Our customers are job shops and steel-furniture makers who saw, drill and notch tube on three separate machines.
They want one fiber laser tube cutting machine that takes a whole bar and gives finished parts.

1. Volume: 120 machines a year. Build cost: at most 60,000 euros, laser source included.
2. Bars: 6 m mill lengths, up to 100 mm over, weighing up to 130 kg. Round 20 to 200 mm, square to 125 mm.
3. Walls: mild steel to 10 mm, stainless steel and aluminium to 5 mm. Walls of 1.5 mm must not be dented.
4. Waste: at most 350 mm left of each bar.
5. Speed: bar feed of 60 m/min and 0.5 g with the heaviest bar.
6. Accuracy: cut features within 0.2 mm of their place.
7. Space: a bay of 10.5 x 3 m, 2.6 m high, with an open aisle along one side. Outfeed table, chiller and fume fan stand elsewhere. Mass at most 4.5 t.
8. Connections:
   - outfeed tables set for a tube axis 810 mm above the floor
   - 380 V three-phase with neutral and earth, 32 A
   - air at 6 bar through a DN 7.2 coupling
   - chilled water at 3 bar through DN 7.2 and G1/2
   - nitrogen to 20 bar and oxygen to 8 bar in 8 mm tube
   - a 150 mm fume duct
9. Loss of air must neither release nor drop a bar.
10. Safety to EN ISO 11553-1 and EN 60204-1. Opening a guard stops beam and motion.
11. Duty: two shifts in a dusty shop at 5 to 40 °C. Greasing by hand at most once a week.
12. We are a general machine builder with fabrication, machining, painting and assembly. Foundries, forges, moulders, gear cutters, heat treaters and suppliers of motion and electrical parts are within reach.

## Design

**What the bar demands**

1. **Loads.** A 130 kg bar at 0.5 g pulls on its grip with 130 x 4.9 = 640 N. Carriage and rear chuck are estimated at 270 kg, so the feed needs 400 x 4.9 = 1,960 N plus friction. One support may have to carry half the bar, also 640 N. I design for round tube of 15 to 220 mm, square to 150 mm and 150 kg, to keep a reserve.

**Using up the bar**

2. **The bar moves and the head stays.** A head that travels along the bar would need a light-tight enclosure and a moving fibre over six metres. With a fixed cutting place the enclosure is only 1,160 x 1,260 mm in plan.
3. **The rear chuck enters the front one.** The nozzle stands 430 mm past the rear face of the front chuck's stand. Rear jaws that stopped behind the stand would leave 430 + 36 = 466 mm of bar. So a 230 mm barrel runs into a 240 mm bore. Where the feed's limit sensor trips, 20 mm before the buffer, 314 mm is left. At the other limit about 6,490 mm lie free between jaws and enclosure, which takes a 6,100 mm bar.
4. **The front servo lies along the stand.** An in-line gearbox and servo reach 128 + 171 = 299 mm behind the stand, but the carriage hood comes within 235 mm. They would pass over its roof and make a shear point. A right-angle gearbox leaves about 100 mm.

**Holding thin and thick tube**

5. **Rear grip.** Two 100 mm cylinders push forks with 45 degree slots, each closing a pair of toothed jaws. The jaws grip tube to 110 mm outside and larger tube inside, so they always fit the front bore. I estimate 1,060 N a jaw when nearly dry. At a tooth grip of 0.5 that holds 4 x 1,060 x 0.5 = 2,120 N against 640 N.
6. **Front centring.** Four rollers guide the tube. Wedges at 45 degrees would need as much axial stroke as jaw travel, at least 90 mm. Two 12 mm rings with scroll slots do it in 31 degrees of turn. One roller pair reaches over the other, so that all four close on small tube.
7. **Air into turning chucks.** The rear spindle carries no tube, so a rotary union fits in its centre. The front centre must stay open. There, four face seals pass air while the chuck stands, and are vented while it turns. Piloted check valves hold both grips and the supports when air fails. Each chuck has its own regulator, for thin walls.

**Carrying six metres**

8. **Supports.** Three cast nylon wheels carry a groove that narrows round the rim. Indexing the wheel sets the size, which saves a set of loose rollers. A 100 mm cylinder lifts each arm: 4,712 N x 208/677 = 1,450 N at the wheel. Lowered, the wheel lies 77 mm under the carriage plate.

**Staying straight over eight metres**

9. **Bed.** Two 300 x 150 x 10 mm steel tubes, 8,325 mm long, stand on seven outriggers. A cast bed needs a pattern of that length. With 20 mm walls its beams would weigh about 0.9 t more. On top of an estimated 3.8 t that breaks the mass limit. The rail pads are milled after stress relief, in one set-up.
10. **Feed drive.** A 40 mm ball screw with 40 mm lead would have to turn at 1,500 rpm, but over 7 m it whips below 200 rpm. A helical rack has no such limit. The pinion gives 200 mm a turn, so 60 m/min is 300 rpm, or 1,500 rpm at the servo. Peak thrust is 28.7 N m x 5 / 0.0318 m = 4,500 N before losses.

**Beam, slag and people**

11. **Laser.** A 3 kW source draws 9,000 / (1.73 x 380) = 13.7 A. A 6 kW source would draw about 27 A, and with 10 A for the drives it passes the 32 A supply. The source is also the dearest bought part, so the cost aim speaks for the smaller one.
12. **Head axes.** A welded portal over the front chuck carries 260 mm of cross travel and 250 mm of height, enough to clear the largest tube.
13. **Scrap.** A chute leads slag into a rolling bin, where a leaning 15 mm steel plate takes the spent beam.
14. **Place of the cabinet.** The outfeed end must stay free, so the control cabinet stands behind the enclosure, within the bay's width.

**Making, at 120 a year**

- Bed, portal, stand and spindle housing: S235, sawn or cut, and welded. Bed and housing are stress-relieved. Every bearing face needs stock for milling afterwards.
- Covers and the skins of enclosure and cabinet: 2 mm DC01, laser cut, folded and powder coated. This needs no moulds.
- Jaws, slides, forks, gears and spindle: 42CrMo4, turned, milled or hobbed, then hardened or nitrided where they wear. Fits are ground last.
- Cross slide, height slide and gear case: aluminium 6061, milled from plate.
- Bought: servos, gearboxes, rails, racks, bearings, cylinders, valves, drag chains, cutting head, laser source and electrical devices.

**Assembly**

1. Weld, relieve, mill and paint the bed; level it.
2. Fit supports, decks, rails, racks, covers and feed chain.
3. Mount the carriage with its drive, then the rear chuck, built aside.
4. Mount the front chuck and true its roller brackets on a test bar.
5. Add portal, slides, head and chains.
6. Lower the enclosure over them by its four eyes; add services, bin and cabinet.
7. Finish wiring and hoses, test the interlocks, centre the beam.

**Check against the brief**

- Volume: to be tested in the shop. No made piece needs a mould or a casting pattern.
- Cost: not costed; the parts list has to be priced against the 60,000 euros before release. The 3 kW source, stock tube, folded covers and standard motion parts serve it.
- Bars: met, 15 to 220 mm round, 150 mm square, about 6,490 mm of loading room, 150 kg.
- Wall thicknesses and dents: to be tested.
- Waste: met, 314 mm.
- Feed speed: met over the first 6.3 m, with 60 m/min. The drive could do 80, but that is too much for the buffers, so it is limited to 60. Missed over the last 0.7 m, where the feed is held to 6 m/min because the hood nears the enclosure. Will the buyer accept some 6 s more a bar? Acceleration: to be tested, since the moving mass is an estimate.
- Accuracy: to be tested. At nominal play, each pilot of the front chuck can put it 0.02 mm off centre.
- Space: met by the machine as modelled, 9.15 x 2.41 m and 2.31 m high. With the cabinet door open at 90 degrees it is 9.8 m long. The wider roof chain brings the height to 2.37 m, and a tunnel that ends 850 mm past the cutting head brings the length to about 9.5 m, both inside the bay. The guard of the carriage's run has no place yet, so whether it fits in the bay too has to be worked out.
- Mass: met, 3,500 kg nominal. My own estimate is 3.8 t, still inside.
- Connections: met. The circuits draw about 25 A.
- Loss of air: met by check valves at both grips and all supports; leakage to be tested.
- Safety: partly missed. Opening the door or pulling out the bin cuts the beam and the drives' torque. Carriage and chucks then coast, so the safety relay needs delayed contacts that let the drives brake first. The valves stay live, so grips and supports can still move; the stop circuit must cut their supply too, and the check valves then hold the bar. The screwed rear hatch and the strip curtains have no switch. The hatch needs one, with a cable into the stop circuit. A steel panel must replace the front curtain, and close the 54 mm that are open behind the door; how it meets door and bin has to be worked out. The outlet needs a steel tunnel over the start of the outfeed table, long enough to keep an arm from the cutting head, and keeps its curtain against stray light. The tunnel's opening has to be worked out with the table. A fence or light curtain must guard the carriage's run; which of them, and how far off, depends on how bars are loaded. The two standards are to be tested.
- Duty and greasing: to be tested. Feed and cross guides, racks and rear gears are oiled by a pump; the grease nipples elsewhere are served weekly. The cabinet's fan draws in shop air of up to 40 °C, so the heat of drives and source has to be summed against what the devices bear.

**Weak spots**

- The chain over the roof bends the fibre at 145 mm, while the cross chain keeps the 200 mm asked for a moving fibre. A broken fibre can burn someone, so the roof chain needs 200 mm too. It then stands about 55 mm higher, which the bay allows, and is 110 mm wider, so its moving mast must come forward by that much, where the roof opening has room. Fibre life is the first thing to test.
- The door is interlocked but not locked shut, so motion must stop before a hand gets in. Its switch must lock it until all motion has stopped. That takes a larger switch, and a safe signal that nothing moves.
- The bar inlet is open round the hood, so stray light has to be measured there. A steel screen must join the front chuck's stand to the enclosure, and its way round the portal, cables and hoses has to be worked out. Light can still leave through the chuck's bore, so the measurement counts only with the screen in place and a tube in the chuck.
- Each feed buffer takes 620 J. I estimate 450 J for carriage, bar and the spinning drive at 80 m/min, plus 1,750 N x 0.05 m = 88 J from the drive. At peak thrust it would be 450 + 4,500 x 0.05 = 675 J, and larger buffers don't fit in the 45 mm under the carriage. So the drive is limited to the 60 m/min asked for, which leaves 450 x (60/80)² + 225 = 478 J.
- Gauge and interlock-tongue screws hold by four turns in thin sheet. Left in its switch, a loose tongue would hide an open door, so it needs studs and lock nuts, whose fit under the pane has to be worked out.
- The largest sheets may need deburring by hand before coating.

The model that follows doesn't have the wider roof chain, the door's lock, the hatch's switch, the front's steel panel, the tongue's studs, the outlet's tunnel, the guard of the carriage's run, the chuck's screen, the braked stop and the valves' cut-off yet. All ten hold up its release; the question of feed speed doesn't.

design.py (build123d, millimetres) builds the pieces and their assembly, and ends with product, the parts list, where each made piece names the folder of its shop programs. Its other words: bodies: what moves as one, the first standing still; joins: how the copies of a body hold; joints: a tree, each at 0 in the pose drawn; stops: copies that meet at the end of a range; loops: pins that close a linkage; couples: gears, screws, belts and cables; springs: their two ends; order: each copy with the way it comes from, and how far; show: about six seconds of the product at work; yearly: how many are made in a year; spec: the ratings, loads, sizes and flows of such a product; drives: what moves each axis; tools: tool points with their payload; harnesses: wires and cables with their ends, holds and runs, cut to length; tolerances: datums, sizes and fits that matter, by piece. Part 1 of 11:

FILE: design.py
"""Fiber laser tube cutting machine with two chucks, for round tube of 15 to 220 mm and square tube to 150, 6.2 m long.

x runs along the bed from the first foot, y = 0 is the tube's axis, z = 0 the floor.
"""
import itertools
from collections import defaultdict
from math import acos, asin, atan2, cos, degrees, hypot, pi, radians, sin, sqrt, tan

from build123d import *


# ---------------------------------------------------------------- Sizes
SHEET = 2  # covers and panels; every bend has an inside radius of one thickness
PITCH = {3: 0.5, 4: 0.7, 5: 0.8, 6: 1, 8: 1.25, 10: 1.5, 12: 1.75, 16: 2, 30: 3.5}  # ISO 261 coarse
CORE = {3: 2.5, 4: 3.3, 5: 4.2, 6: 5, 8: 6.8, 10: 8.5, 12: 10.2, 16: 14, 30: 26.5}  # tap drills
CLEAR = {3: 3.4, 4: 4.5, 5: 5.5, 6: 6.6, 8: 9, 10: 11, 12: 13.5, 16: 17.5}  # ISO 273 medium
SINK = {5: 9.5, 6: 11, 8: 15, 10: 18, 12: 20}  # counterbores for ISO 4762
CAP_HEAD = {4: (7, 3), 5: (8.5, 4), 6: (10, 5), 8: (13, 6), 10: (16, 8), 12: (18, 10), 16: (24, 14)}  # across, key
BUTTON_HEAD = {3: (5.7, 2), 5: (9.5, 3), 6: (10.5, 4), 10: (17.5, 6), 12: (21, 8)}  # across, key
G18, G18_PITCH = 9.73, 0.907  # air ports G1/8
G14, G14_PITCH, G14_CORE, G14_DEEP = 13.16, 1.337, 11.8, (11, 15)  # gas and water ports G1/4; depths of thread and core
GLAND_PITCH = 1.5  # EN 60423
PRESS, PIN_PRESS = 0.02, 0.03  # interference of bushes a side, and of pins
KEYED, PILOT, REGISTER, SLIDING = 0.01, 0.04, 0.06, 0.1  # play of hubs, of the front bearing's pilots, of other spigots and of slides
DOWEL_D, DOWEL_L = 10, 40  # reamed through both pieces once they are aligned, and tight in one
OIL_TUBE, CHUCK_TUBE, WATER_TUBE, MAIN_TUBE, GAS_TUBE, FIBRE_D = 4, 6, 6, 8, 8, 7  # outside diameters
SOCKET_L = 12  # sockets M12, IEC 61076-2-101
SENSOR_HOLE, SENSOR_GRIP, SENSOR_REACH, LIMIT_REACH, SENSOR_GAP = 12.5, 4, 16, 6, 2  # sensor M12 in its bracket
VALVE_PITCH, VALVE_W, VALVE_H, VALVE_END, VALVE_EAR = 19, 70, 33, 25, 10  # valve terminals
METER_L, METER_SQ, METER_PITCH = 110, 18, {5: 16, 6: 14}  # oil distributors; the pitch by their outlets
AXIS_Z = 810  # height of the tube's axis

# Bed
BED_X = (-85, 8240)
BED_Z = 245  # underside of the beams
BEAM_W, BEAM_H, BEAM_WALL, BEAM_Y = 150, 300, 10, 270
BED_TOP, BED_IN, BED_OUT = BED_Z + BEAM_H, BEAM_Y - BEAM_W / 2, BEAM_Y + BEAM_W / 2
RIB_W, RIB_H, RIB_WALL = 150, 250, 8
HOSE_WAY_Y, HOSE_WAY_Z, HOSE_WAY_D, HOSE_RAIL_D = 158, 322, 50, 10  # through the ribs
BEAM_WAY_X, BEAM_WAY_Z, BEAM_WAY_D, BED_EARTH_X, BED_EARTH_Z = 8030, 350, 30, 8120, 440  # through and on the far beam
LASH_D, LASH_WEB = 7, 6  # a hole for a cable tie, and the metal that the tie goes round
LIFT_VALVES_X, LIFT_VALVES_Z = 3200, 440  # on the far beam, under a plain deck
END_PLATE_T, END_PLATE_W = 20, 678
OUTRIGGER_W, OUTRIGGER_H, OUTRIGGER_WALL, OUTRIGGER_L, OUTRIGGER_MITRE = 150, 100, 8, 856, 38
FOOT_PITCH, FOOT_Y = 1340, 375
FOOT_X = [*(k * FOOT_PITCH for k in range(6)), 8164]
FOOT_PLATE_L, FOOT_PLATE_T = 190, 20
FOOT_D, FOOT_H, FOOT_THREAD, FOOT_TOP = 130, 36, 30, 213
FOOT_NUT_D, FOOT_NUT_H = 66, 48
PAD_X, PAD_Y, PAD_H = (BED_X[0], 7920), (240, 325), 35
PAD_TOP = BED_TOP + PAD_H
SHOULDER_H = 4  # the rails' datum edge
STRIP_T, STRIP_H = 6, 100  # the covers hook over it
TIE_X, TIE_W, TIE_H, TIE_WALL = 7930, 240, 50, 6
COVER_Y, COVER_Z, COVER_KNEE, COVER_HOOK = 375, (252, 594), (282, 306), (340.5, 578)
COVER_X, COVER_L, LAST_COVER_L, COVER_GAP = -100, 1895, 2020, 2
COVER_END = COVER_X + 3 * COVER_L + LAST_COVER_L
COVERS = [*((COVER_X + (k + 0.5) * COVER_L, COVER_L) for k in range(3)), (COVER_END - LAST_COVER_L / 2, LAST_COVER_L)]
COVER_SCREW_Z, COVER_SCREW_END = 269, 108
CAP_LINE = [(0, 594), (-162, 594), (-162, 542), (-73, 310), (-30, 284), (-8, 284)]  # from the first cover
DECK_T, DECK_W, DECK_L, DECK_SCREW_Y, DECK_SCREW_END = 3, 476, 1340, 224, 40
CHUTE_X, CHUTE_W, CHUTE_FLAT, CHUTE_LIP, CHUTE_DROP = 8140, 650, 124, 10, 56  # its lip ends over the bin, short of the beam
LEVEL_PAD_X, LEVEL_PAD = (2660, 6670), (110, 110, 20)
TROUGH_X, TROUGH_L, TROUGH_Y, TROUGH_W, TROUGH_H, TROUGHS = -60, 1875, 465, 104, 110, 4  # its walls guide the chain
TROUGH_HOLE, GLIDE_X, GLIDE_W, GLIDE_MITRE = TROUGH_L - 13, (3705, 7340), 20, 45
TROUGH_ARM = (50, 320, 10)
DOG_X, DOG_Y, DOG_L, DOG_T, DOG_TOP = (4760, 6630), 387, 120, 6, 617
DOG_STEM, DOG_SCREW_Y, DOG_SETTING = 40, (280, 310), 12  # a dog's foot lies under the far beam, and is set in its slots
LIMIT_DOG_Y, LIMIT_DOG_L, LIMIT_DOG_TOP, LIMIT_LEAD = 397, 80, 575, 20  # on a track of their own; a limit trips so far before the buffer

# Profile rails: width, height, waist, pitch, screw, hole, counterbore, its depth
RAIL = {30: (28, 26, 20.5, 80, 8, 9, 14, 12), 20: (20, 17.5, 14.6, 60, 5, 6, 9.5, 8.5)}
# Square blocks: top, gap, width, length, steel length, holes along, holes across, thread depth
BLOCK = {30: (45, 6, 60, 97.4, 70, 40, 40, 10), 20: (30, 4.6, 44, 77.5, 50.5, 36, 32, 6)}

# Feed axis
FEED_TRAVEL = 7000
RAIL_X, RAIL_Y, RAIL_L = -60, 305, 3840
RACK_MODULE, RACK_HELIX, RACK_SIZE, RACK_HOLES, RACK_HOLE_Y = 2, 19.53, 24, 125, 14
PINION_TEETH, PINION_LEAD = 30, 200  # mm a turn
PINION_R = PINION_LEAD / 2 / pi
RACK_Y, RACK_L, END_RACK_L, SHORT_RACK_L, RACKS = 250, 2000, 1500, 500, 3
CARRIAGE_X, CARRIAGE_W, CARRIAGE_T = (-18, 633), 766, 20
CARRIAGE_Z = PAD_TOP + BLOCK[30][0]
CARRIAGE_TOP = CARRIAGE_Z + CARRIAGE_T
FEED_BLOCK_X, FEED_DRIVE_X = (40, 520), 300
STRIKER_X, STRIKER_L, STOP_Y, STOP_L, STOP_W, STOP_H, STOP_GRIP = 420, 70, -252.5, 110, 40, 40, 27
BUFFER_H = 20
SHOCK_D, SHOCK_PITCH, SHOCK_SEAT, SHOCK_OUT, SHOCK_STROKE = 33, 1.5, 30, 160, 50  # stops the carriage with the heaviest tube from full speed
SHOCK_RING, SHOCK_CAP, SHOCK_ROD = (38, 6.5), (25, 12), 10  # pairs: across, long
STOP_REACH = (STRIKER_L + STOP_L) / 2 + SHOCK_OUT
STOP_X = (STRIKER_X - STOP_REACH, STRIKER_X + FEED_TRAVEL + STOP_REACH)
CHAIN_R, CHAIN_H, CHAIN_W, CHAIN_IN, CHAIN_PITCH, CHAIN_END, CHAIN_HOLES = 100, 50, 95, (35, 75), 56, 50, 62
FEED_CHAIN_X = 100  # middle of its bend
CHAIN_END_H = CHAIN_H + 2  # the feed chain's moving end
FEED_CHAIN_RUN = TROUGH_X + TROUGH_L + TROUGH_HOLE + CHAIN_END / 2 - FEED_CHAIN_X
TOW_W, TOW_JOG, TOW_SENSOR_Z = 120, 28, (603, 560)  # the upper sensor sees only the trip dogs, the lower only the limit dogs
TOW_OUT, TOW_SOLE = TROUGH_Y - CARRIAGE_W / 2, BED_Z + SHEET + 2 * CHAIN_R + CHAIN_H + 1 - CARRIAGE_Z - CARRIAGE_T / 2
TOW_LINE = [(0, 20), (0, -15), (TOW_JOG, -15), (TOW_JOG, TOW_SOLE), (TOW_OUT + CHAIN_W / 2, TOW_SOLE)]
GRIP_VALVES_AT, FEED_METER_AT, OIL_CLIP_X, OIL_CLIP_Y = (95, -170), (178, 325), 178, (120, -230)
OIL_WAY_D, DRIP_LEAD, CLIP_BORE = 14, 85, 7
CABLE_ENTRY_X, CABLE_ENTRY_D = 430, 50  # in the far skirt
ENTRY_BORES = {"power": (8, 0, 17), "air": (-11, 9, MAIN_TUBE), "control": (-11, -9, 9)}  # along, up, across
PLATE_TIES = {"far": (320, 305, 0), "rear": (10, 150, 90), "barrel": (560, 0, 90)}  # x, y, turn
GUARD_L, GUARD_Y, GUARD_H, GUARD_POCKET, GUARD_REBATE, GUARD_GRIP = 144, (-45, 68), 50, (78, 47), (20, 18), 20  # round the feed pinion

# Servo drive trains: planetary square 115 on servo 130
GEARBOX_SQ, GEARBOX_BOLTS, GEARBOX_SPIGOT, GEARBOX_L, GEARBOX_FLANGE, GEARBOX_RATIO = 115, 130, 110, 128, 10, 5
GEARBOX_SHAFT, GEARBOX_SHAFT_L, GEARBOX_SHOULDER, GEARBOX_KEY, KEYWAY_DEEP = 32, 65, 15, 10, 3.3
PINION_HUB, PINION_SEAT, PINION_OVER = 56, 35, 1  # the wheel's face from the gearbox; the pinion is wider each side
MESH_SETTING = 1  # a gearbox slides so far in its seat, to set the mesh to 0.02 of backlash
END_WASHER_D, END_WASHER_T = 45, 8
# The front chuck's gearbox is right-angled: its servo lies along the stand, a hand's room ahead of the hood at the end of the feed
ANGLE_AXIS, ANGLE_REACH, ANGLE_NECK, ANGLE_WHEEL = 67, 130, 76, (90, 12)  # the input behind the flange, and its face from the output
# Servo flanges: bolt circle, hole, spigot, its height, flange, shaft, its length, encoder cover
SERVO = {130: (145, 9, 110, 6, 12, 24, 55, 90), 60: (70, 5.5, 50, 3, 7.5, 14, 30, 56)}
SERVO_L = {1800: 171, 1300: 153, 850: 137, 400: 136}  # by watts

# Tube supports
WHEEL_X, WHEEL_PITCH = 2020, 2685
WHEEL_D, WHEEL_W, WHEEL_AXLE, WHEEL_BORE = 250, 256, 20, 20.25
GROOVE_AXIS, GROOVE_SEAT, GROOVE_START = 126.5, 110, 75  # the tube's axis over the lifted axle; radius and place of the largest tube's straight seat
GROOVE_R, GROOVE_SWEEP = (106, 8), (45, 280)  # the groove narrows round the wheel, between these angles from the seat
INDEX_R, INDEX_HOLES, INDEX_PIN, INDEX_DEEP, PLUNGER_TRAVEL = 105, 36, 6, 8, 6
INDEX_SWELL = 1  # the holes are drawn out so far each way along the radius, since nylon swells
ARM_L, ARM_ANGLE, ARM_SQ, ARM_WALL, ARM_TAIL = 700, 13, 80, 5, 45
FORK_BACK, FORK_T, FORK_H, FORK_GAP, CHEEK_T = 150, 15, 100, 260, 12
CHEEK_LINE = [(-FORK_BACK, -50), (38, -50), (50, 10), (28, 122), (-18, 122), (-70, 50), (-FORK_BACK, 50)]
CHEEK_WINDOW_X, CHEEK_WINDOW_D, CHEEK_BOLTS = (-92, -72), 35, 50
PIVOT_Z, PIVOT_D, PIVOT_L, PIVOT_BODY = 504.5, 25, 370, (40, 284)  # between its journals: across, long
PIVOT_X = [round(WHEEL_X + k * WHEEL_PITCH - ARM_L * cos(radians(ARM_ANGLE))) for k in range(3)]
PILLOW_Y, PILLOW_H, PILLOW_BOLTS, PILLOW_FOOT = 165, 36.5, 105, 15  # UCP205
PILLOW_SEAT = (160, 60, 20)
LEVER_L, LEVER_T, LEVER_PIN = 215, 20, 20
LEVER_FRONT, LEVER_SLOT = 66, LEVER_T + 0.4  # it passes through both walls of the arm, from the tail to so far past the pivot
ANCHOR, ANCHOR_PIN, LUG_L, LUG_T, LUG_GAP, LUG_R = (-415, -210), 20, 25, 15, 61, 22  # from the pivot
CIRCLIP_GROOVE, CIRCLIP_T, CIRCLIP_W, CIRCLIP_LUG, CIRCLIP_GAP, CIRCLIP_HOLE = 19, 1.2, 2.6, 4, 3.8, 2  # DIN 471
LIFT_BORE, LIFT_STROKE, LIFT_SHUT, LIFT_PISTON = 100, 80, 390, (90, 120)  # ISO 15552 cylinder; lengths from its rear pin
REED_AT, REED_L, REED_W, REED_SUNK, REED_H = (-22, 52, 105), 30, 6, 4, 6  # in a slot of the barrel, over the piston when it is home
LEVER_TIP = (LEVER_L * sin(radians(ARM_ANGLE)), -LEVER_L * cos(radians(ARM_ANGLE)))
LIFT_OUT = hypot(LEVER_TIP[0] - ANCHOR[0], LEVER_TIP[1] - ANCHOR[1]) - LIFT_SHUT
LIFT_TILT = degrees(atan2(LEVER_TIP[1] - ANCHOR[1], LEVER_TIP[0] - ANCHOR[0]))
RIB_X = [100, *(x + ANCHOR[0] - LUG_L - RIB_W / 2 for x in PIVOT_X), *(x + 970 for x in PIVOT_X), *(x + 1560 for x in PIVOT_X[:2])]
DECK_LEAD, DECK_SLOT, DECK_WELL = 445, (-70, 490, 130), (490, 840, 380)  # openings from the pivot: from, to, wide
END_DECK_L = PIVOT_X[0] - DECK_LEAD - BED_X[0] - 3
DECKS = [(BED_X[0], END_DECK_L), *((PIVOT_X[0] - DECK_LEAD + k * WHEEL_PITCH / 2, DECK_L) for k in range(5))]

# Rear chuck; places along the axis are the machine's x
GEAR_MODULE, GEAR_W, BACKLASH = 3, 30, 0.04  # as cut
REAR_TEETH = (90, 30)
REAR_CENTRES = GEAR_MODULE * sum(REAR_TEETH) / 2
WALL_X, WALL_T, WALL_W = (215, 415), 30, 190
BASE_X, BASE_W, BASE_T, BASE_SCREW_X, BASE_SCREW_Y = (200, 460), 270, 20, (275, 385), 115
HOUSING_TUBE_D, HOUSING_TUBE_WALL = 170, 8
SPINDLE_D, BEARING_OD, BEARING_W, BEARING_SHOULDER = 100, 150, 24, 138  # 7020 pair, back to back
SPINDLE_FIT, HOUSING_FIT = SPINDLE_D + 0.01, BEARING_OD - 0.01  # the middles of k5 and K7
SPACER_D, SPACER_SEAT, BEARING_CAP_T, BEARING_CAP_BOLTS = 112, 10, 4, 170
SEAL_NECK, SEAL_GAP, SEAL_RECESS = 118, 0.3, 1  # the caps close round the spindle's shoulder and its nut
GEAR_DRIP_AT, WALL_WING = (-128, 66), (70, 80)  # oil drips on the rear gear just over its mesh; the wall reaches so far past the pinion
BEARING_X = (WALL_X[0], WALL_X[1] + WALL_T - BEARING_W)
SPINDLE_X, SPINDLE_BORE, SPINDLE_WAY, UNION_SEAT, SPINDLE_NUT_W = 175, 50, 48, 22, 22
SPINDLE_TAIL, SPINDLE_THREAD, SPINDLE_PITCH, SPINDLE_RELIEF, SPINDLE_FLARE = (80, 16), 20, 2, 6, (128, 32)  # tail and flare: across, long
SPINDLE_FLANGE_X, SPINDLE_FLANGE_D, SPINDLE_FLANGE_T, SPINDLE_BOLTS = 450, 170, 15, 146
SPINDLE_L = SPINDLE_FLANGE_X + SPINDLE_FLANGE_T - SPINDLE_X
SPINDLE_SEATS = ((SPINDLE_TAIL[1] + SPINDLE_THREAD + SPINDLE_RELIEF, BEARING_X[0] + BEARING_W + SPACER_SEAT - SPINDLE_X),
                 (BEARING_X[1] - SPACER_SEAT - SPINDLE_X, BEARING_X[1] + BEARING_W - 2.5 - SPINDLE_X))
REAR_GEAR_X, REAR_GEAR_L, REAR_GEAR_GRIP = WALL_X[1] + PINION_SEAT, 50, 24.5
BARREL_X, BARREL_D, BARREL_ID = (REAR_GEAR_X + GEAR_W, 950), 230, 210
BRIDGE_X, BRIDGE_T, BRIDGE_W, BRIDGE_BEVEL = 704, 15, 116, 4  # it stays clear of the long fork's arms and inside corners
GRIP_HOSE_R, GRIP_HOSE_WAY = 67, 30  # the air hoses pass gear and bridge here
HEAD_FLOOR, HEAD_L, JAW_SLOT, JAW_TEE = 20, 55, 40, 56
JAW_TEE_Z = ((10, 23), (26, 39))  # the wings of one pair of slides pass over those of the other
JAW_WINDOW_R, JAW_WINDOW_CORNER = 26, 6
RIM_ANGLES = [a + 90 * k for k in range(4) for a in (30, 60)]
BARREL_SCREWS = [(490, RIM_ANGLES), (BRIDGE_X + BRIDGE_T / 2, (75, 105, 255, 285)), (940, RIM_ANGLES)]
GRIP_BORE, GRIP_SQ, GRIP_L, GRIP_BOLTS, GRIP_NOSE, GRIP_STROKE = 100, 113.5, 117, 89, 10, 50  # ISO 21287 cylinder
GRIP_X = (REAR_GEAR_X + REAR_GEAR_L, BRIDGE_X + BRIDGE_T)
JAW_SHUT, JAW_OPEN = 6.5, 22.5  # jaws and rollers close 1 past the smallest tube; how far the rear jaws stand open
FORK_X = [x + GRIP_L + GRIP_NOSE + GRIP_STROKE - JAW_OPEN for x in GRIP_X]
WEDGE_T, WEDGE_GAP, WEDGE_BASE, WEDGE_R = 19.6, 20, (25, 32), (31, 104.7)  # a long and a short fork, with slots at 45 degrees
WEDGE_BACK, WEDGE_WELL = 88, (22, 13)  # the long fork's outer edge; room for the heads of the forks' screws: across, deep
WEDGE_CORNER, WEDGE_HEEL, WEDGE_LANDS = 6, 40, BARREL_ID - SLIDING  # each arm slides in the barrel on two lands, with grease between them
WEDGE_BOSS, WEDGE_BLEND = (48, 40), 3  # the forks are thicker round the rod's screw: wide, thick
WEDGE_ARM, FORK_GUIDE_T = 60, 8  # the inner edge of the long fork's arms runs on a guide close behind the slots
JAW_PIN_X, JAW_PIN_R, JAW_PIN_D = 922, 42, 10
SLIDE_R, JAW_W, JAW_STEP, JAW_SCREW_R = (21, 64), 36, 18, (29, 48)
SLIDE_TAIL_R, SLIDE_BODY_R, SLIDE_WING_R, SLIDE_SOLE, SLIDE_SLOT_Z = (31, 52), 29, 0.5, 0.2, 14
SLIDE_NOSE_Z, REAR_GREASE_DEEP, GREASE_WAY = 40, 14, 6
JAW_NOSE, JAW_GROOVE_PITCH, JAW_GROOVE_W = 10, 2.5, 2  # the grooves leave pointed teeth
TENON_R, TENON_W, TENON_H = sum(JAW_SCREW_R) / 2, 8, 2  # locates a jaw on its slide and takes its force
JAW_BACK_R = (59.5, 39.5)  # the steps that grip large tube from inside
UNION_X, UNION_D, UNION_BRACKET_T = 70, 90, 4
HOOD_LINE = [(385, 725), (385, 913), (303, 1003), (-303, 1003), (-385, 913), (-385, 725)]
HOOD_HOLE, HOOD_TAB, HOOD_TAB_HOLE = 250, (30, 45, 6), 31
HOOD_RIM, HOOD_STEP, HOOD_KNEE = 16, 6, (22, 36)  # the rim that shows round the front plate; its lower lip steps back between these heights
WIPER = (HOOD_HOLE + 40, BARREL_D + 1, 3)  # outside, inside, thick
HOOD_TOP_SCREW_Y, HOOD_SIDE_SCREW_Z, HOOD_LOW_SCREW_Y = 250, 753, (-354, 0, 354)
HOOD_GAUGE_X, HOOD_KNOB_X = 370, 477
SKIRT_H, SKIRT_FLANGE, SKIRT_SCREW_X, SKIRT_SCREW_Y = 90, 32, (90, 307.5, 525), 363

# Front chuck; places along the axis are counted from the stand's rear face
FRONT_X, FRONT_BORE, FRONT_D = 7870, 240, 600
STAND_T, STAND_R, STAND_EAR = 30, 305, 80
STAND_EYE, STAND_EYE_D = (-55, 330), 32  # takes a shackle
FRONT_PORT_ANGLE, FRONT_PORT_STEP, FRONT_PORT_WAY, NIPPLE_ANGLES = 143, 8, 24, (105, 25)
STAND_FOOT_L, STAND_FOOT_T, STAND_SCREW_X, STAND_SCREW_Y = 165, 25, (-110, -30), 297
STAND_RIB = (130, 200, 15)
FRONT_TEETH, FRONT_DRIVE_ANGLE = (160, 40), 65
FRONT_CENTRES = GEAR_MODULE * sum(FRONT_TEETH) / 2
RING_ID, RING_RACE, RING_OD, RING_H, RING_STEP, RING_BOLTS = 242, 314, 386, 56, 10, (268, 360)  # slewing ring 314
RING_PILOTS, RING_SEAT = (RING_RACE - 2, RING_RACE + 2), 3  # the inner ring sits so deep in the stand, and the back plate in the outer ring
BACK_STEPS = ((RING_OD + SLIDING - PILOT, RING_SEAT), (RING_PILOTS[1] - PILOT, 2 * RING_SEAT))  # into the gear, into the bearing: across, high
RING_GEAR_Z, RING_GEAR_HUB, RING_GEAR_BOLTS = PINION_SEAT, 440, 413
BACK_Z, PLATE_T, FACE_Z = STAND_T + RING_H, 20, 212
CASE_ID, CASE_H, CASE_BOLTS, CASE_EAR = 494, RING_H - 1, 550, 75
CASE_POCKETS = ((132, 39), (52, 46))  # for the pinion and its end washer: across, deep
SEAL_R, SEAL_W, SEAL_DEEP, SEAL_FEED = (257, 268, 279, 290), 7, 6, 3
SLEEVE_D, SLEEVE_SEAT, SLEEVE_COLLAR, DRUM_ID = 250, 3, (270, 6), FRONT_D + 0.3
POST_R, POST_D, POST_FOOT_D, POST_SPIGOT = 275, 16, 24, 7
CLAMP_Z, CLAMP_SQ, CLAMP_SHUT, CLAMP_STROKE, CLAMP_EYE = 145, 75.5, 232, 100, 20  # ISO 21287 cylinder 63, from eye to eye
SYNC_Z, SYNC_T, SYNC_HUB, CRANK_R, DRIVE_PIN = (187, 199.4), 12, 296, 205, 16
SYNC_START, SYNC_LEAD = 27, 3.45  # a scroll slot begins at this angle, and gains so many mm a degree
SYNC_LOBE = [(128, 0), (170, 62), (185, 150), (163, 252), (56, 212), (10, 133)]
CRANK_PIN_D, CRANK_PIN_FLATS, CRANK_PIN_RELIEF, CRANK_PIN_PITCH, CRANK_PIN_TIP = 28, (24, 12), (13.8, 2), 1.5, 12  # pairs: across, long; the tip stands out of the rod's eye
SYNC_HOLD = (70, 150)
SYNC_BUSH, SYNC_GREASE = (255, 10), (280, 135)  # the rings' dry bushes: outside, long; their nipples' circle and angle
TRACK_D, TRACK_W, TRACK_WASHER, TRACK_STUD = 19, 11, 0.6, 20  # track roller KR19, stud M8
POST_FOOT_L = CLAMP_Z - CLAMP_EYE / 2 - BACK_Z - PLATE_T - SLIDING
CLAMP_EYE_TOP = CLAMP_Z + CLAMP_EYE / 2 + SLIDING
CRANK_PIN_REACH = [z - CLAMP_EYE_TOP for z in SYNC_Z]
SLEEVE_Z = BACK_Z + PLATE_T - SLEEVE_SEAT
SLEEVE_COLLAR_Z = SYNC_Z[0] - SLEEVE_Z - SLIDING
ROLLER_GAP, ROLLER_PIN = 59, 153.5  # rollers from the axis as they stand; a slide's pin from its roller's face
ROLLER_OPEN = 113  # the slots end here, just past the cylinders' stroke
ROLLER_D, ROLLER_L, ROLLER_AXLE, ROLLER_SEAT = 40, 90, 16, (22, 17)
ROLLER_FIT = ROLLER_SEAT[0] - 0.018  # the middle of N6, which gives a drawn cup its running clearance
FRONT_SLIDE_U, FRONT_SLIDE_W, FRONT_SLIDE_T, FRONT_SLIDE_CORNER = (54, 200), (110, 90), 20, 6
FRONT_SLIDE_NOSE, FRONT_NIPPLE_U, NIPPLE_WELL, FRONT_GREASE_DEEP = (34, 16), 125, (14, 3.5), 11.5  # nose: tip, chamfers; well: across, deep
DRIVE_PIN_L = [FACE_Z + PLATE_T + FRONT_SLIDE_T - 0.5 - SYNC_T - z for z in SYNC_Z]
GIB_U, GIB_OUT, GIB_H, GIB_SCREW_U, GIB_SCREW_V = (112, 318), 80, 18, (135, 262), 68
GIB_ROOF_U, GIB_ROOF_H, GIB_SCRAPER, GIB_CHAMFER, GIB_END = 202, 24, 0.2, 26, 4  # the roof scrapes the slide's top, and never leaves it
BRACKET_H, BRACKET_W, BRACKET_L, BRACKET_SCREW_U, BRACKET_SCREW_V = (46, 95), 116, 88, 71, 28
BRACKET_NOSE, BRACKET_THROAT, BRACKET_CORNER, BRACKET_GRIP = 4, ROLLER_D + 9, 10, 35


def crank_angle(length):
    """Where a synchronising ring's crank stands, from its jaws' line, with its cylinder so long."""
    return degrees(acos((POST_R**2 + CRANK_R**2 - length**2) / (2 * POST_R * CRANK_R))) - 45


def sync_angle(gap):
    """Where a synchronising ring stands with its rollers so far from the axis."""
    return -SYNC_START - (gap - JAW_SHUT) / SYNC_LEAD


CRANK_ON_RING = round(crank_angle(CLAMP_SHUT + CLAMP_STROKE) - sync_angle(JAW_SHUT), 1)
SYNC_ANGLE = sync_angle(ROLLER_GAP)

# Portal, cross slide and height slide
COLUMN_X, COLUMN_Y, CLAMP_VALVES_Y = 7900, BED_OUT + OUTRIGGER_H / 2, 8
SEAT, SEAT_BOLTS, STUB_L = (240, 116, 20), (200, 60), 295
GIRDER_X, GIRDER_Z, GIRDER_W, GIRDER_H, GIRDER_WALL, GIRDER_L = 7960, 1330, 300, 200, 8, 890
GIRDER_FACE, GIRDER_TOP = GIRDER_X + GIRDER_W / 2, GIRDER_Z + GIRDER_H / 2
COLUMN_L = GIRDER_Z - GIRDER_H / 2 - PAD_TOP - SEAT[2]
CROSS_PAD, CROSS_RAIL_L, CROSS_RAIL_SPAN, CROSS_TRAVEL = (720, 160, 15), 540, 110, 130
CROSS_SHOULDER = [-(CROSS_RAIL_SPAN + RAIL[20][0]) / 2 - y for y in (4, 0)]
CROSS_RACK_X, CROSS_RACK_Y, CROSS_DRIVE_Y, RACK_PAD_W, RACK_PAD_T = 8060, 220, -40, 40, 15
BELLOWS_END, BELLOWS_W, BELLOWS_H, BELLOWS_FLANGE, BELLOWS_PLATE_T = 350, 174, 45, 6, 5
BELLOWS_FOLDS, BELLOWS_FOLD, BELLOWS_EARS = 20, 12, 192  # folds and their depth; between the screws in the slide
CROSS_STOP_X, CROSS_STOP = 7950, (40, 20, 85)
CROSS_SENSOR_X, CROSS_DOG_T, CROSS_DOG_L, SENSOR_WELL = 7925, 20, 40, 28
SLIDE_X = GIRDER_FACE + CROSS_PAD[2] + BLOCK[20][0]
SLIDE_W, SLIDE_T, SLIDE_Z, SLIDE_RIB = 220, 20, (-190, 356), (24, 20)  # heights from the girder's middle
SHELF_L, SHELF_Y, SHELF_Z, SHELF_T, SHELF_SCREW_Y = 285, (-110, 245), 160, 20, (-95, -20, 20, 95)
GUSSET_L, GUSSET_T, GUSSET_Y, GUSSET_SCREWS = 100, 16, 42, (35, 65)
LIFT_RAIL_Y, LIFT_RAIL_L, LIFT_RAIL_Z, LIFT_BLOCK_Z, HEIGHT_TRAVEL = 70, 480, 55, (110, 250), 250
LIFT_RIB_L, LIFT_SHOULDER, LIFT_SENSOR_X, LIFT_SENSOR_Z = LIFT_RAIL_L + 10, 2, 57, (-162, 268)
SCREW_AXIS, SCREW_Z, SCREW_L, SCREW_LEAD = 25, 262, 400, 10  # ball screw 16 x 10 in BK12 and BF12
JOURNAL_L, LOCK_NUT_H, COUPLING_Z = 34, 8, 46
SUPPORT_W, SUPPORT_H, SUPPORT_EAR, SUPPORT_BOSS, SUPPORT_BOLTS = 60, 43, 35, 35, 46
FIXED_SPAN, FIXED_COVER, FIXED_BOLTS, FIXED_COLLAR = (2, 27), 5, (8, 21), 19.8  # from the screw's shoulder
FREE_L, FREE_BEARING = 20, (26, 10, 8)  # 6000: outside, bore, width
NUT_Z, NUT_BLOCK, NUT_D, NUT_BOLTS = 200, (46, 88, 40), 28, 38
NUT_BUFFER_AT, HEIGHT_LUG, NUT_NIPPLE_WAY = (-13, -35), 20, 16  # two buffers on the nut block strike square lugs of the cross slide
MOTOR_PLATE = (80, 110, 12)
RAM_X = SLIDE_X + SLIDE_T + SLIDE_RIB[1] + BLOCK[20][0]
RAM_T, RAM_W, RAM_Z, HEIGHT_GUARD_TOP = 20, 216, (-180, 290), 300
HEAD_BACK, HEAD_HOLES_Y, HEAD_HOLES_Z, NOZZLE_Z = 55, 42, (109.3, 149.3, 169.3), AXIS_Z + HEIGHT_TRAVEL
HEAD_X = RAM_X + RAM_T + HEAD_BACK
LOOP_R, LOOP_H, LOOP_W, LOOP_IN, LOOP_PITCH = 145, 64, 176, (45, 150), 91  # the chain above the roof
# The moving leg comes down beside the height motor's plate, and ends over rails and guard
LOOP_X, LOOP_Y, LOOP_Z, LOOP_END, LOOP_END_L = RAM_X + RAM_T - 1 - LOOP_H / 2 - LOOP_R, 152, 2277, -349, 48
LOOP_CAP_D = 24
MAST_T, MAST_R, MAST_TOP, TIE_HOLE = 6, 8, LOOP_Z + LOOP_END + LOOP_END_L, 12
MAST_APRON, MAST_WING, MAST_TIE_Z = 266, (200, 215), 260  # from the masts' feet
CROSS_CHAIN_X, CROSS_CHAIN_Y, CROSS_CHAIN_RUN, TRAY_T, TRAY_LEAD, TOW_T = 7752, -115, 122, 6, 180, 4
CROSS_CHAIN_R = 200  # the least that the fibre's maker allows where it moves
CHAIN_ARM_Y, CHAIN_ARM_T, CHAIN_ARM_OUT, CHAIN_ARM_RISE, TRAY_LASH_Y = -83, 6, 30, 200, 77
MAST_WINDOW_W, MAST_WINDOWS = 110, ((40, 200), (285, 400))  # for the height motor's cables, and for the head's lines
HEAD_H, QBH_D, QBH_DEEP, QBH_L = 368.5, 18, 40, 100  # the fibre's plug stands in the top of the head
ORIFICE = 1.5

# Cable ways
DUCT_X, DUCT_W, DUCT_H, DUCT_TIES, DUCT_LANES = (7500, 8300), 160, 50, (7540, 7960, 8240), 6
DUCT_Y, DUCT_Z = COLUMN_Y + (OUTRIGGER_H + DUCT_W) / 2, PAD_TOP - SEAT[2] - STUB_L
FIBRE_LANE, FIBRE_CLAMP_D, FIBRE_CLAMP_H, FIBRE_CLAMP_STEM = 2, 15.5, 18, 6.5  # the fibre's bundle stands off the tray's floor
LACING_L, LACING_W, LACING_H, LACING_PITCH, LACING_LANE = 450, 66, 20, 100, 22  # rails that two bundles are tied to
PORTAL_DUCT_X, PORTAL_DUCT_L = 7850, 450
RISER_Z, CABINET_RISER, DRIVE_LACING, FRONT_LACING = 960, (200, 760), (-60, -30), (360, 760)
TIE_BRACKET_L, NEAR_BRACKET_Z, MAST_TIE_DROP = 40, 1040, 60
TIE_MOUNT_AT, TIE_MOUNT_H, TIE_END = (CABLE_ENTRY_X, 270), 8, 15
CHAIN_LANES, CHAIN_CLAMP_END, CHAIN_CLAMP_L = (-19, 19), 10, 16  # services and servo cables lie apart
FEED_CLAMP_D, CROSS_CLAMP_D, LOOP_CLAMP_D, LOOP_LANE = (14, 17), (17, 21.5), 19, 36

# Enclosure; its places are counted from its left front corner on the floor
BOOTH_X, BOOTH_Y, BOOTH_W, BOOTH_D, BOOTH_Z = 7565, -490, 1160, 1260, (232, 1988)
LEFT_CHAMFER, RIGHT_CHAMFER, RETURN, DEEP_RETURN = 40, 28, 35, 70
SILL_Z, TRIM_Z, SEAM_Z = 970, (1601, 1632), 1635
FASCIA_X, FASCIA_D, APRON_X, OUTLET_Y = 511, 130, 701, 1015
INLET_Y, INLET_Z = 1020, 1160  # the hood runs in here with room for an arm, and stops a hand's width short of the front chuck's drive
EDGE_Z, EDGE_L, EDGE_D, EDGE_RISE, EDGE_FOOT = 600, 550, 24, 18, (10, 14)  # safety edge on the inlet's near side; its foot: wide, deep
ROOF_HOLE = ((281, 879), (315, 970))
EYE_X, EYE_Y, EYE_PAD = (125, 1070), (160, 965), (80, 60, 12)
FRAME_SQ, FRAME_WALL, FRAME_Y, LEG_Y, LEG_Z = 40, 2, 90, 1130, 58
COAMING, COAMING_H = (ROOF_HOLE[0], (ROOF_HOLE[1][0], EYE_Y[1] - FRAME_SQ / 2 - SHEET)), 60
LEG_PLATE_T, TAPPED_WALL = 12, 5  # the tubes that take the curtains' screws are thicker
FRAME_X = (SHEET + FRAME_SQ / 2, BOOTH_W - SHEET - FRAME_SQ / 2)
STAY_X, STAY_Z, STAY_T, STAY_H, STAY_FLANGE = (110, 610), 380, 5, 80, 50
HATCH_X, HATCH_Z, HATCH_W, HATCH_H, HATCH_LAP = 330, 1200, 500, 900, 25
HATCH_STRIP_T, HATCH_SCREW_Z = 5, (-HATCH_H / 2, 0, HATCH_H / 2)
SPIGOT_X, SPIGOT_Z, SPIGOT_D, SPIGOT_L = 535, 480, 150, 80  # extraction
CONDUIT_X, CONDUIT_Z, CONDUIT_D = 900, (480, 380), 63  # for power; for signals and the fibre
CONDUIT_THREAD, CONDUIT_INSERT = 14, 12
CONDUIT_BORES = [{"earth": (10, -15, 6), "carriage": (13, 8, 19), "portal": (-13, -5, 21.5)},
                 {"supports": (11, 11, 11), "services": (11, -11, 17), "console": (-11, -11, 16), "head": (-11, 11, 15.5)}]  # aside, down, across
WINDOW_X, WINDOW_REVEAL = (590, 1085), 25
DOOR_X = sum(WINDOW_X) / 2
DOOR_Y, DOOR_Z, DOOR_W, DOOR_H, DOOR_T, DOOR_TRAVEL = 28, 978, 535, 660, 3, 340
PANE_W, PANE_Z, PANE_T = 491, (-6, 634), 6
PANE_OPENING, TAPE_T = ((15 - PANE_W / 2, PANE_W / 2 - 15), (50, PANE_Z[1] - 20)), 1
INTERLOCK_X, INTERLOCK_Z, INTERLOCK_SQ, INTERLOCK_L, INTERLOCK_FIX = 660, 965, 31, 96, 33  # its top lies under the sill
TONGUE_W, TONGUE_T, TONGUE_IN, TONGUE_SCREW_Z = 16, 3, 20, 15
INTERLOCK_PAD_T = DOOR_Y + DOOR_T + (TONGUE_T - INTERLOCK_SQ) / 2 - SHEET
GUIDE_SQ, GUIDE_GROOVE, GUIDE_END, GUIDE_STUDS, GUIDE_STUD_X = 40, 15, 8, (-400, 0, 400), 28
GUIDE_SLOT = (DOOR_Y - SHEET - 0.3, DOOR_Y - SHEET + DOOR_T + 0.3)
GUIDE_CUTTER, GUIDE_SLOT_L = 3, DOOR_H + DOOR_TRAVEL + 1.2  # the door's edges meet the round corners
HANDLE_L, HANDLE_SQ, HANDLE_Z, HANDLE_REACH = 460, 25, 28, 100
HANDLE_FOOT_D, HANDLE_FOOT_L, HANDLE_WAY = 16, TAPE_T + PANE_T + 0.5, 18  # its feet pass the pane and stand on the steel frame
HANDLE_OPENING = ((HANDLE_SQ - HANDLE_L / 2, HANDLE_L / 2 - HANDLE_SQ), (20 - HANDLE_REACH, -15))
SPRING_X, SPRING_Y, SPRING_Z, SPRING_L = 598, 49, 555, 450
BOSS_D, BOSS_L = 16, SPRING_Y - DOOR_Y - DOOR_T
CURTAIN_T, CURTAIN_Z, CURTAIN_STRIP, CURTAIN_SCREWS = 3, 484, 41.5, 200
FRONT_CURTAIN, SIDE_CURTAIN = (703, 10), (135, 22)  # where it begins, strips
GAUGE_X, GAUGE_Z, KNOB_Z, GAUGE_D, GAUGE_BOLTS, KNOB_NECK = 457, 1054, 946, 50, 60, 42
CONSOLE_X, CONSOLE_Y, CONSOLE_Z, CONSOLE_TILT, CONSOLE_W, CONSOLE_ENDS = 180, -111, 1115, 11, 120, (-180, 380)
SCREEN_W, SCREEN_H, SCREEN_T, VESA = 276, 465, 35, 75
SCREEN_PORTS_AT, SCREEN_WAY = 110, (76, 30)  # the monitor's plugs reach into the console
BUTTON_HOLE, CONSOLE_STOP, CONSOLE_PORTS, PORT_D = 22.5, (18, -32), ((-36, -20), (-36, -44)), 16
BUTTON_D, BUTTON_NUT, STOP_COLLAR, STOP_HEAD, STOP_STEM = 22, (29, 6), (29.5, 11), (40, 19), 18  # pairs: across, high
STOP_RISE, STOP_TRAVEL, STOP_NECK, CONTACT_W, CONTACT_L, CONTACT_DEEP, CONTACT_ENTRY = 39, 5, 13, 10, 38, 47, 39  # from the panel's face
DESK_W, DESK_D, DESK_T, DESK_Z = 372, 185, 6, 1040

# Service plate on the back wall; places on it are counted from its middle, as seen from behind
SERVICE_X, SERVICE_Z, SERVICE_W, SERVICE_H, SERVICE_T, SERVICE_LAP = 230, 480, 420, 440, 6, 10
SERVICE_FOOT, SERVICE_REACH, SERVICE_WAY = 6, 14, 36  # the units' lugs; their outlets reach through the plate
PUMP_AT, TANK, PUMP_H, PUMP_LID, PUMP_BOLTS = (-90, -205), (171, 130, 115), 250, 20, 197
AIR_UNIT_AT, AIR_MODULE, AIR_AXIS = (115, 110), 53, 41
MANIFOLD_AT, MANIFOLD, MANIFOLD_GRIP, GAS_PITCH = (-120, 160), (140, 50, 50), 24, 40  # over the pump, so that no oil drips on the oxygen fittings
GASES = {"nitrogen": 20, "oxygen": 8}  # bar at the inlet
CARTRIDGE_D, CARTRIDGE_PITCH, CARTRIDGE_THREAD, CARTRIDGE_DEEP, CARTRIDGE_NOSE = 20, 1.5, 12, 25, 10
GAS_INLET_D, GALLERY_DEEP, GAS_INLET_Z, GAS_SEAT, GAS_SEAT_DEEP, GAS_LIFT, POPPET_D, POPPET_L = 8, 18.5, 12, 5, 21, 2, 8, 40
GALLERY_L, NOSE_DEEP = MANIFOLD[0] / 2 + GAS_PITCH, MANIFOLD[2] - GAS_INLET_Z + CARTRIDGE_NOSE / 2
SERVICE_GLAND_AT, SERVICE_GLAND, WATER_U, WATER_V = (40, -75), (25, 30, 13.5), (170, 120), -165  # gland: thread, length, bore

# Scrap bin
BIN_X, BIN_Y, BIN_W, BIN_D, BIN_Z = 8487, -400, 430, 830, (60, 478)
BIN_FLOOR_T, BIN_CASTOR_H, BIN_CASTOR_X, BIN_CASTOR_Y, BIN_CASTOR_BOLTS = 6, 69, 140, (120, 710), 68
BIN_CASTOR_PLATE, BIN_WHEEL_D, BIN_WHEEL_W, BIN_WHEEL_RIM, BIN_WHEEL_HUB, BIN_AXLE = (84, 32, 2), 50, 18, 37, 22, 6
BIN_HANDLE_Z, BIN_HANDLE_L = 372, 120
DUMP_W, DUMP_T, DUMP_H, DUMP_LEAN, DUMP_BEVEL = 400, 15, 395, 15, 60  # under the whole cross travel
BIN_GUIDE, BIN_GUIDE_NOSE, BIN_GUIDE_PLAY = (20, 50), 60, 3  # a bar under the bed's end plate
BIN_RUNNER, BIN_RUNNER_L, BIN_RUNNER_Z = (30, 4), 600, 180  # an angle on the bin, which hooks behind that bar
BIN_STOP_Z, BIN_STOP_T, BIN_STOP_ROOT, BIN_STOP = 412, 12, (-112, -36), (130, 70)  # from the bin's rear left corner
BIN_SWITCH_X, BIN_SWITCH_L, BIN_ACTUATOR, BIN_ACTUATOR_Z = 80, 88, (13, 25), 19  # on the stop; the actuator is so thick and high

# Control cabinet; its places are counted from the middle of its back on the floor
CABINET_X, CABINET_Y, CABINET_W, CABINET_Z = 8200, 1180, 780, (195, 1515)
CABINET_D, CONDUIT_L = 650, CABINET_Y - CABINET_W / 2 - BOOTH_Y - BOOTH_D
CABINET_DOOR_D, CABINET_CHAMFER, CABINET_GAP = 80, 30, 3
CABINET_BODY_D = CABINET_D - CABINET_DOOR_D - CABINET_GAP
PLINTH_Z, PLINTH_T, CABINET_FLOOR_T, CASTOR_IN, CASTOR_STEM = 100, 12, 6, 55, 15
PLINTH_H = CABINET_Z[0] - CABINET_FLOOR_T - PLINTH_Z - PLINTH_T

HINGE_Z, HINGE_L, HINGE_W, HINGE_T, HINGE_PIN, HINGE_KNUCKLE, HINGE_RING, HINGE_LIFT = (420, 1300), 80, 60, 2.5, 6, 11, 1, 30
CABINET_FLANGE, DOOR_SEAL = 25, (10, 4.5)  # round the opening; the door squeezes the foam by a third
CABINET_LIP_W = CABINET_W - 2 * CABINET_FLANGE
CABINET_STOP, CABINET_BUTTON_Y, CABINET_BUTTON_Z = (255, 1238), (140, 192, 244, 296), 1180
INLAY_Y, INLAY_Z, INLAY_W = 303, (425, 1095), 14
LAMP_X, LAMP_Y = 530, 110
FAN_X, FAN_Z, FAN_CUT = 280, (560, 1300), 224
PANEL_W, PANEL_H, PANEL_T, PANEL_Z, PANEL_BAR = 700, 900, 5, 1020, (25, 12)
# Servo drives: width, height, depth, holes across, holes upright, screw
DRIVE = {3000: (110, 260, 200, 94, 245.6, 5), 1500: (80, 180, 180, 68, 168, 4), 400: (40, 168, 170, 0, 156, 4)}
DRIVE_ROW, DRIVE_Z = ((3000, -240), (3000, -110), (1500, 10), (1500, 115), (400, 200)), 230
SOURCE, SOURCE_X, SOURCE_TAIL, SOURCE_WAY = (480, 440, 177), 290, (21, 28), 12  # its water tails G1/2 stand out behind the cabinet
SIDE_LACING, DOOR_LACING, EARTH_AT, DOOR_EARTH_AT = (315, 1090), (218, 860), (110, 450), (60, 1120)
ISOLATOR_AT, ISOLATOR_SQ, GLAND_AT, GLAND_D, GLAND_L, MAINS_D, LAMP_WAY = (330, 930), 70, (130, 740), 32, 36, 18.5, 16  # in the far side
BOOTH_EARTH_AT, EARTH_COLLAR, EARTH_LUG_T = (780, 600), 4, 3

# Switchgear; places on the mounting plate are counted from its middle
RACEWAY_W, RACEWAY_H, RACEWAY_U, RACEWAY_V, RACEWAY_PITCH = 40, 60, (-320, 280), (-370, -150, 410), 20
RACEWAY_RISER, RACEWAY_SLOT = RACEWAY_U[1] + RACEWAY_W / 2, 12
RACEWAY_BREAKS = ((240, RACEWAY_V[0] + RACEWAY_W / 2), (RACEWAY_RISER + RACEWAY_W / 2, 0))  # a finger is broken out for the mains wires
DIN_RAIL, DIN_U, DIN_V, DIN_SHOULDER, DIN_ENTRY, POLE = (35, 27, 7.5), (-340, 275), -260, 49.5, 38, 17.8  # top-hat rail, EN 60715
DIN = {"Mains terminals": (80, 70, 55), "Laser breaker": (3 * POLE, 85, 73.5), "Breaker": (3 * POLE, 85, 73.5),
       "Contactor": (45, 85, 102.5), "Control breaker": (2 * POLE, 85, 73.5),
       "Power supply": (60, 125, 125), "Safety relay": (22.5, 100, 115), "Controller": (130, 100, 80), "Field terminals": (125, 60, 52),
       "Earth terminals": (30, 60, 52), "Height controller": (50, 100, 65), "Terminal board": (170, 100, 60)}  # wide, high, deep
DIN_ROW, SIDE_ROW = list(DIN)[:-3], list(DIN)[-3:]  # from the far side; from the back
SIDE_PLATE_AT, SIDE_PLATE_W, SIDE_PLATE_H, SIDE_PLATE_RISE = (400, 800), 310, 520, 25  # on the near wall
SIDE_RAIL_L, SIDE_RAIL_V, SIDE_TIE_U, SIDE_TIE_V, LOW_TIER = 290, 25, (-66, -22, 44, 88), -220, 18

# Door lock: a keyed quarter turn in the door's far flank, whose spindle turns a hook behind the opening's near flange
LOCK_X, LOCK_Z, LOCK_HOLE, LOCK_L, LOCK_HEAD = 22, sum(CABINET_Z) / 2, (22.5, 20.1), 20, (28, 4)  # the hole: across, between its flats
LOCK_SPINDLE, LOCK_FLATS, LOCK_TANG, LOCK_JOURNAL, LOCK_BLOCK = 12, 9, (6, 15), 18, (35, 26)  # tang and block: across, long
KEEPER, KEEPER_T, HOOK_T, HOOK_W, HOOK_DRAW, LOCK_PLAY = (33, 30), 5, 5, 14, 2.5, 0.3
HOOK_Y, HOOK_R = SHEET + LOCK_BLOCK[1] + LOCK_PLAY - CABINET_W / 2, LOCK_X + CABINET_GAP + SHEET + KEEPER_T
LOCK_SPINDLE_L = CABINET_W / 2 - LOCK_L - 2 - LOCK_PLAY - HOOK_Y


# ---------------------------------------------------------------- Features and hole patterns
X, Y, Z = Vector(1, 0, 0), Vector(0, 1, 0), Vector(0, 0, 1)
CUT, KEEP = Mode.SUBTRACT, Mode.INTERSECT
HERE = [Location()]


def both(size):
    """The two ends of a size that lies about zero."""
    return (-size / 2, size / 2)


def polar(r, angle):
    return (r * cos(radians(angle)), r * sin(radians(angle)))


def spots(way, *axes):
    """Places on a grid of x, y and z values, each with its own z along the way."""
    values = [v if isinstance(v, (list, tuple)) else [v] for v in axes]
    return [Location(Plane(p, x_dir=Y if abs(way.X) else X, z_dir=way)) for p in itertools.product(*values)]


def bolt_circle(d, count, z=0, start=0, way=Z):
    return [spots(way, *polar(d / 2, start + 360 * k / count), z)[0] for k in range(count)]


def radial(r, angles, z):
    return [Rot(0, 0, a) * spots(X, r, 0, z)[0] for a in angles]


def raised(places, height):
    return [place * Pos(0, 0, height) for place in places]


def within(frames, places):
    return [frame * place for frame in frames for place in places]


def block(x, y, z, mode=Mode.ADD):
    with Locations((sum(x) / 2, sum(y) / 2, sum(z) / 2)):
        Box(abs(x[1] - x[0]), abs(y[1] - y[0]), abs(z[1] - z[0]), mode=mode)


def plate(length, width, thickness):
    Box(length, width, thickness, align=(Align.CENTER, Align.CENTER, Align.MIN))


def rod(d, start, end, places=HERE, mode=Mode.ADD):
    with Locations(*raised(places, (start + end) / 2)):
        Cylinder(d / 2, abs(end - start), mode=mode)


def bore(d, start, end, places=HERE):
    rod(d, start, end, places, CUT)


def tap(places, d, depth):
    """Blind threads under a face, drilled two pitches deeper."""
    bore(d, -depth, 0, places)
    bore(CORE[d], -depth - 2 * PITCH[d], 0, places)


def clear(places, d, grip, sink=0):
    """Clearance holes above a face, with counterbores above the grip."""
    bore(CLEAR[d], 0, grip, places)
    if sink:
        bore(SINK[d], grip, grip + sink, places)


def countersink(places, d, depth):
    """Clearance holes under a face, for ISO 10642."""
    with Locations(*places):
        CounterSinkHole(CLEAR[d] / 2, 1.12 * d, depth, 90)


def push_in(mouths, tube, length):
    """Push-in connectors; the places are their mouths."""
    rod(tube + 5, -length, 0, mouths)
    bore(tube, -2 * tube, 0, mouths)


def sockets(mouths):
    """Sockets M12; the places are their mouths."""
    rod(12, -SOCKET_L, 0, mouths)
    bore(9.6, -1.5, 0, mouths)


def pipe_ports(mouths):
    """Ports G1/4, ISO 228."""
    for d, deep in zip((G14, G14_CORE), G14_DEEP):
        bore(d, -deep, 0, mouths)


def coupling_plug(places):
    """Plugs of quick couplings, DN 7.2."""
    for place in places:
        revolve(place * (Plane.XZ * outline([(3.6, 0), (6, 0), (6, 8), (4.7, 9), (4.7, 11), (6, 12), (6, 14), (5, 15), (5, 20), (3.6, 20)])), place.z_axis)


def elbow_mouths(ports, tube):
    return within(ports, spots(X, 3 * tube, 0, tube + 4))


def elbows(ports, tube):
    """Push-in elbows on these ports; the tubes leave along their x."""
    rod(tube + 6, 0, 1.5 * tube + 7, ports)
    push_in(elbow_mouths(ports, tube), tube, 3 * tube)


def nipples(places):
    """Heads of grease nipples, DIN 71412 A."""
    for place in places:
        extrude(place * hexagon(7), 3)
        revolve(place * (Plane.XZ * outline([(0, 3), (2.6, 3), (2.3, 5.5), (3.25, 7), (3.25, 8), (2, 10.5), (0, 10.5)])), place.z_axis)


def grease_way(nipple, deep, width):
    """A thread M6 for a nipple, and so deep under it a drilling along the piece's y to both flanks."""
    bore(6, -7, 0, [nipple])
    bore(CORE[6], -deep, 0, [nipple])
    bore(GREASE_WAY, *both(width), spots(Y, *(nipple * Pos(0, 0, -deep)).position))


def outline(points, radius=0):
    with BuildSketch() as sketch:
        with BuildLine():
            Polyline(*points, close=True)
        make_face()
        if radius:
            fillet(sketch.vertices(), radius)
    return sketch.sketch


def rectangle(u, v, radius=0):
    return outline([(u[0], v[0]), (u[1], v[0]), (u[1], v[1]), (u[0], v[1])], radius)


def hexagon(flats):
    return outline([polar(flats / sqrt(3), 60 * k) for k in range(6)])


def flatted(d, flats):
    """A circle with two flats across x."""
    with BuildSketch() as sketch:
        Circle(d / 2)
        Rectangle(flats, d, mode=KEEP)
    return sketch.sketch


def blended(sketch, radius):
    """The sketch with its inside corners rounded."""
    return Face(sketch.face().outer_wire().offset_2d(radius).offset_2d(-radius))


def slot(a, b, width):
    with BuildSketch() as sketch:
        SlotCenterPoint((Vector(a) + Vector(b)) / 2, b, width)
    return sketch.sketch


def hollow(width, height, wall):
    """Section of rectangular tube, EN 10219."""
    with BuildSketch() as sketch:
        RectangleRounded(width, height, 2 * wall)
        RectangleRounded(width - 2 * wall, height - 2 * wall, wall, mode=CUT)
    return sketch.sketch


def beside(line, distance):
    """The line that runs so far to the left of this one."""
    points = [Vector(p) for p in line]
    lefts = [Z.cross(b - a).normalized() for a, b in zip(points, points[1:])]
    return [p + (m + n) * (distance / (1 + m.dot(n))) for p, m, n in zip(points, lefts[:1] + lefts, lefts + lefts[-1:])]


def folded(line, t=SHEET, radius=None):
    """Section of folded sheet; the metal lies to the left of the line."""
    near, far, radius = [Vector(p) for p in line], beside(line, t), radius or t
    with BuildSketch() as sketch:
        Polygon(*near, *far[::-1], align=None)
        for k in range(1, len(near) - 1):
            left = (near[k] - near[k - 1]).cross(near[k + 1] - near[k]).Z > 0
            for corner, r in ((near[k], radius + t * left), (far[k], radius + t * (not left))):
                fillet(sketch.vertices().sort_by_distance(corner)[0], r)
    return sketch.sketch
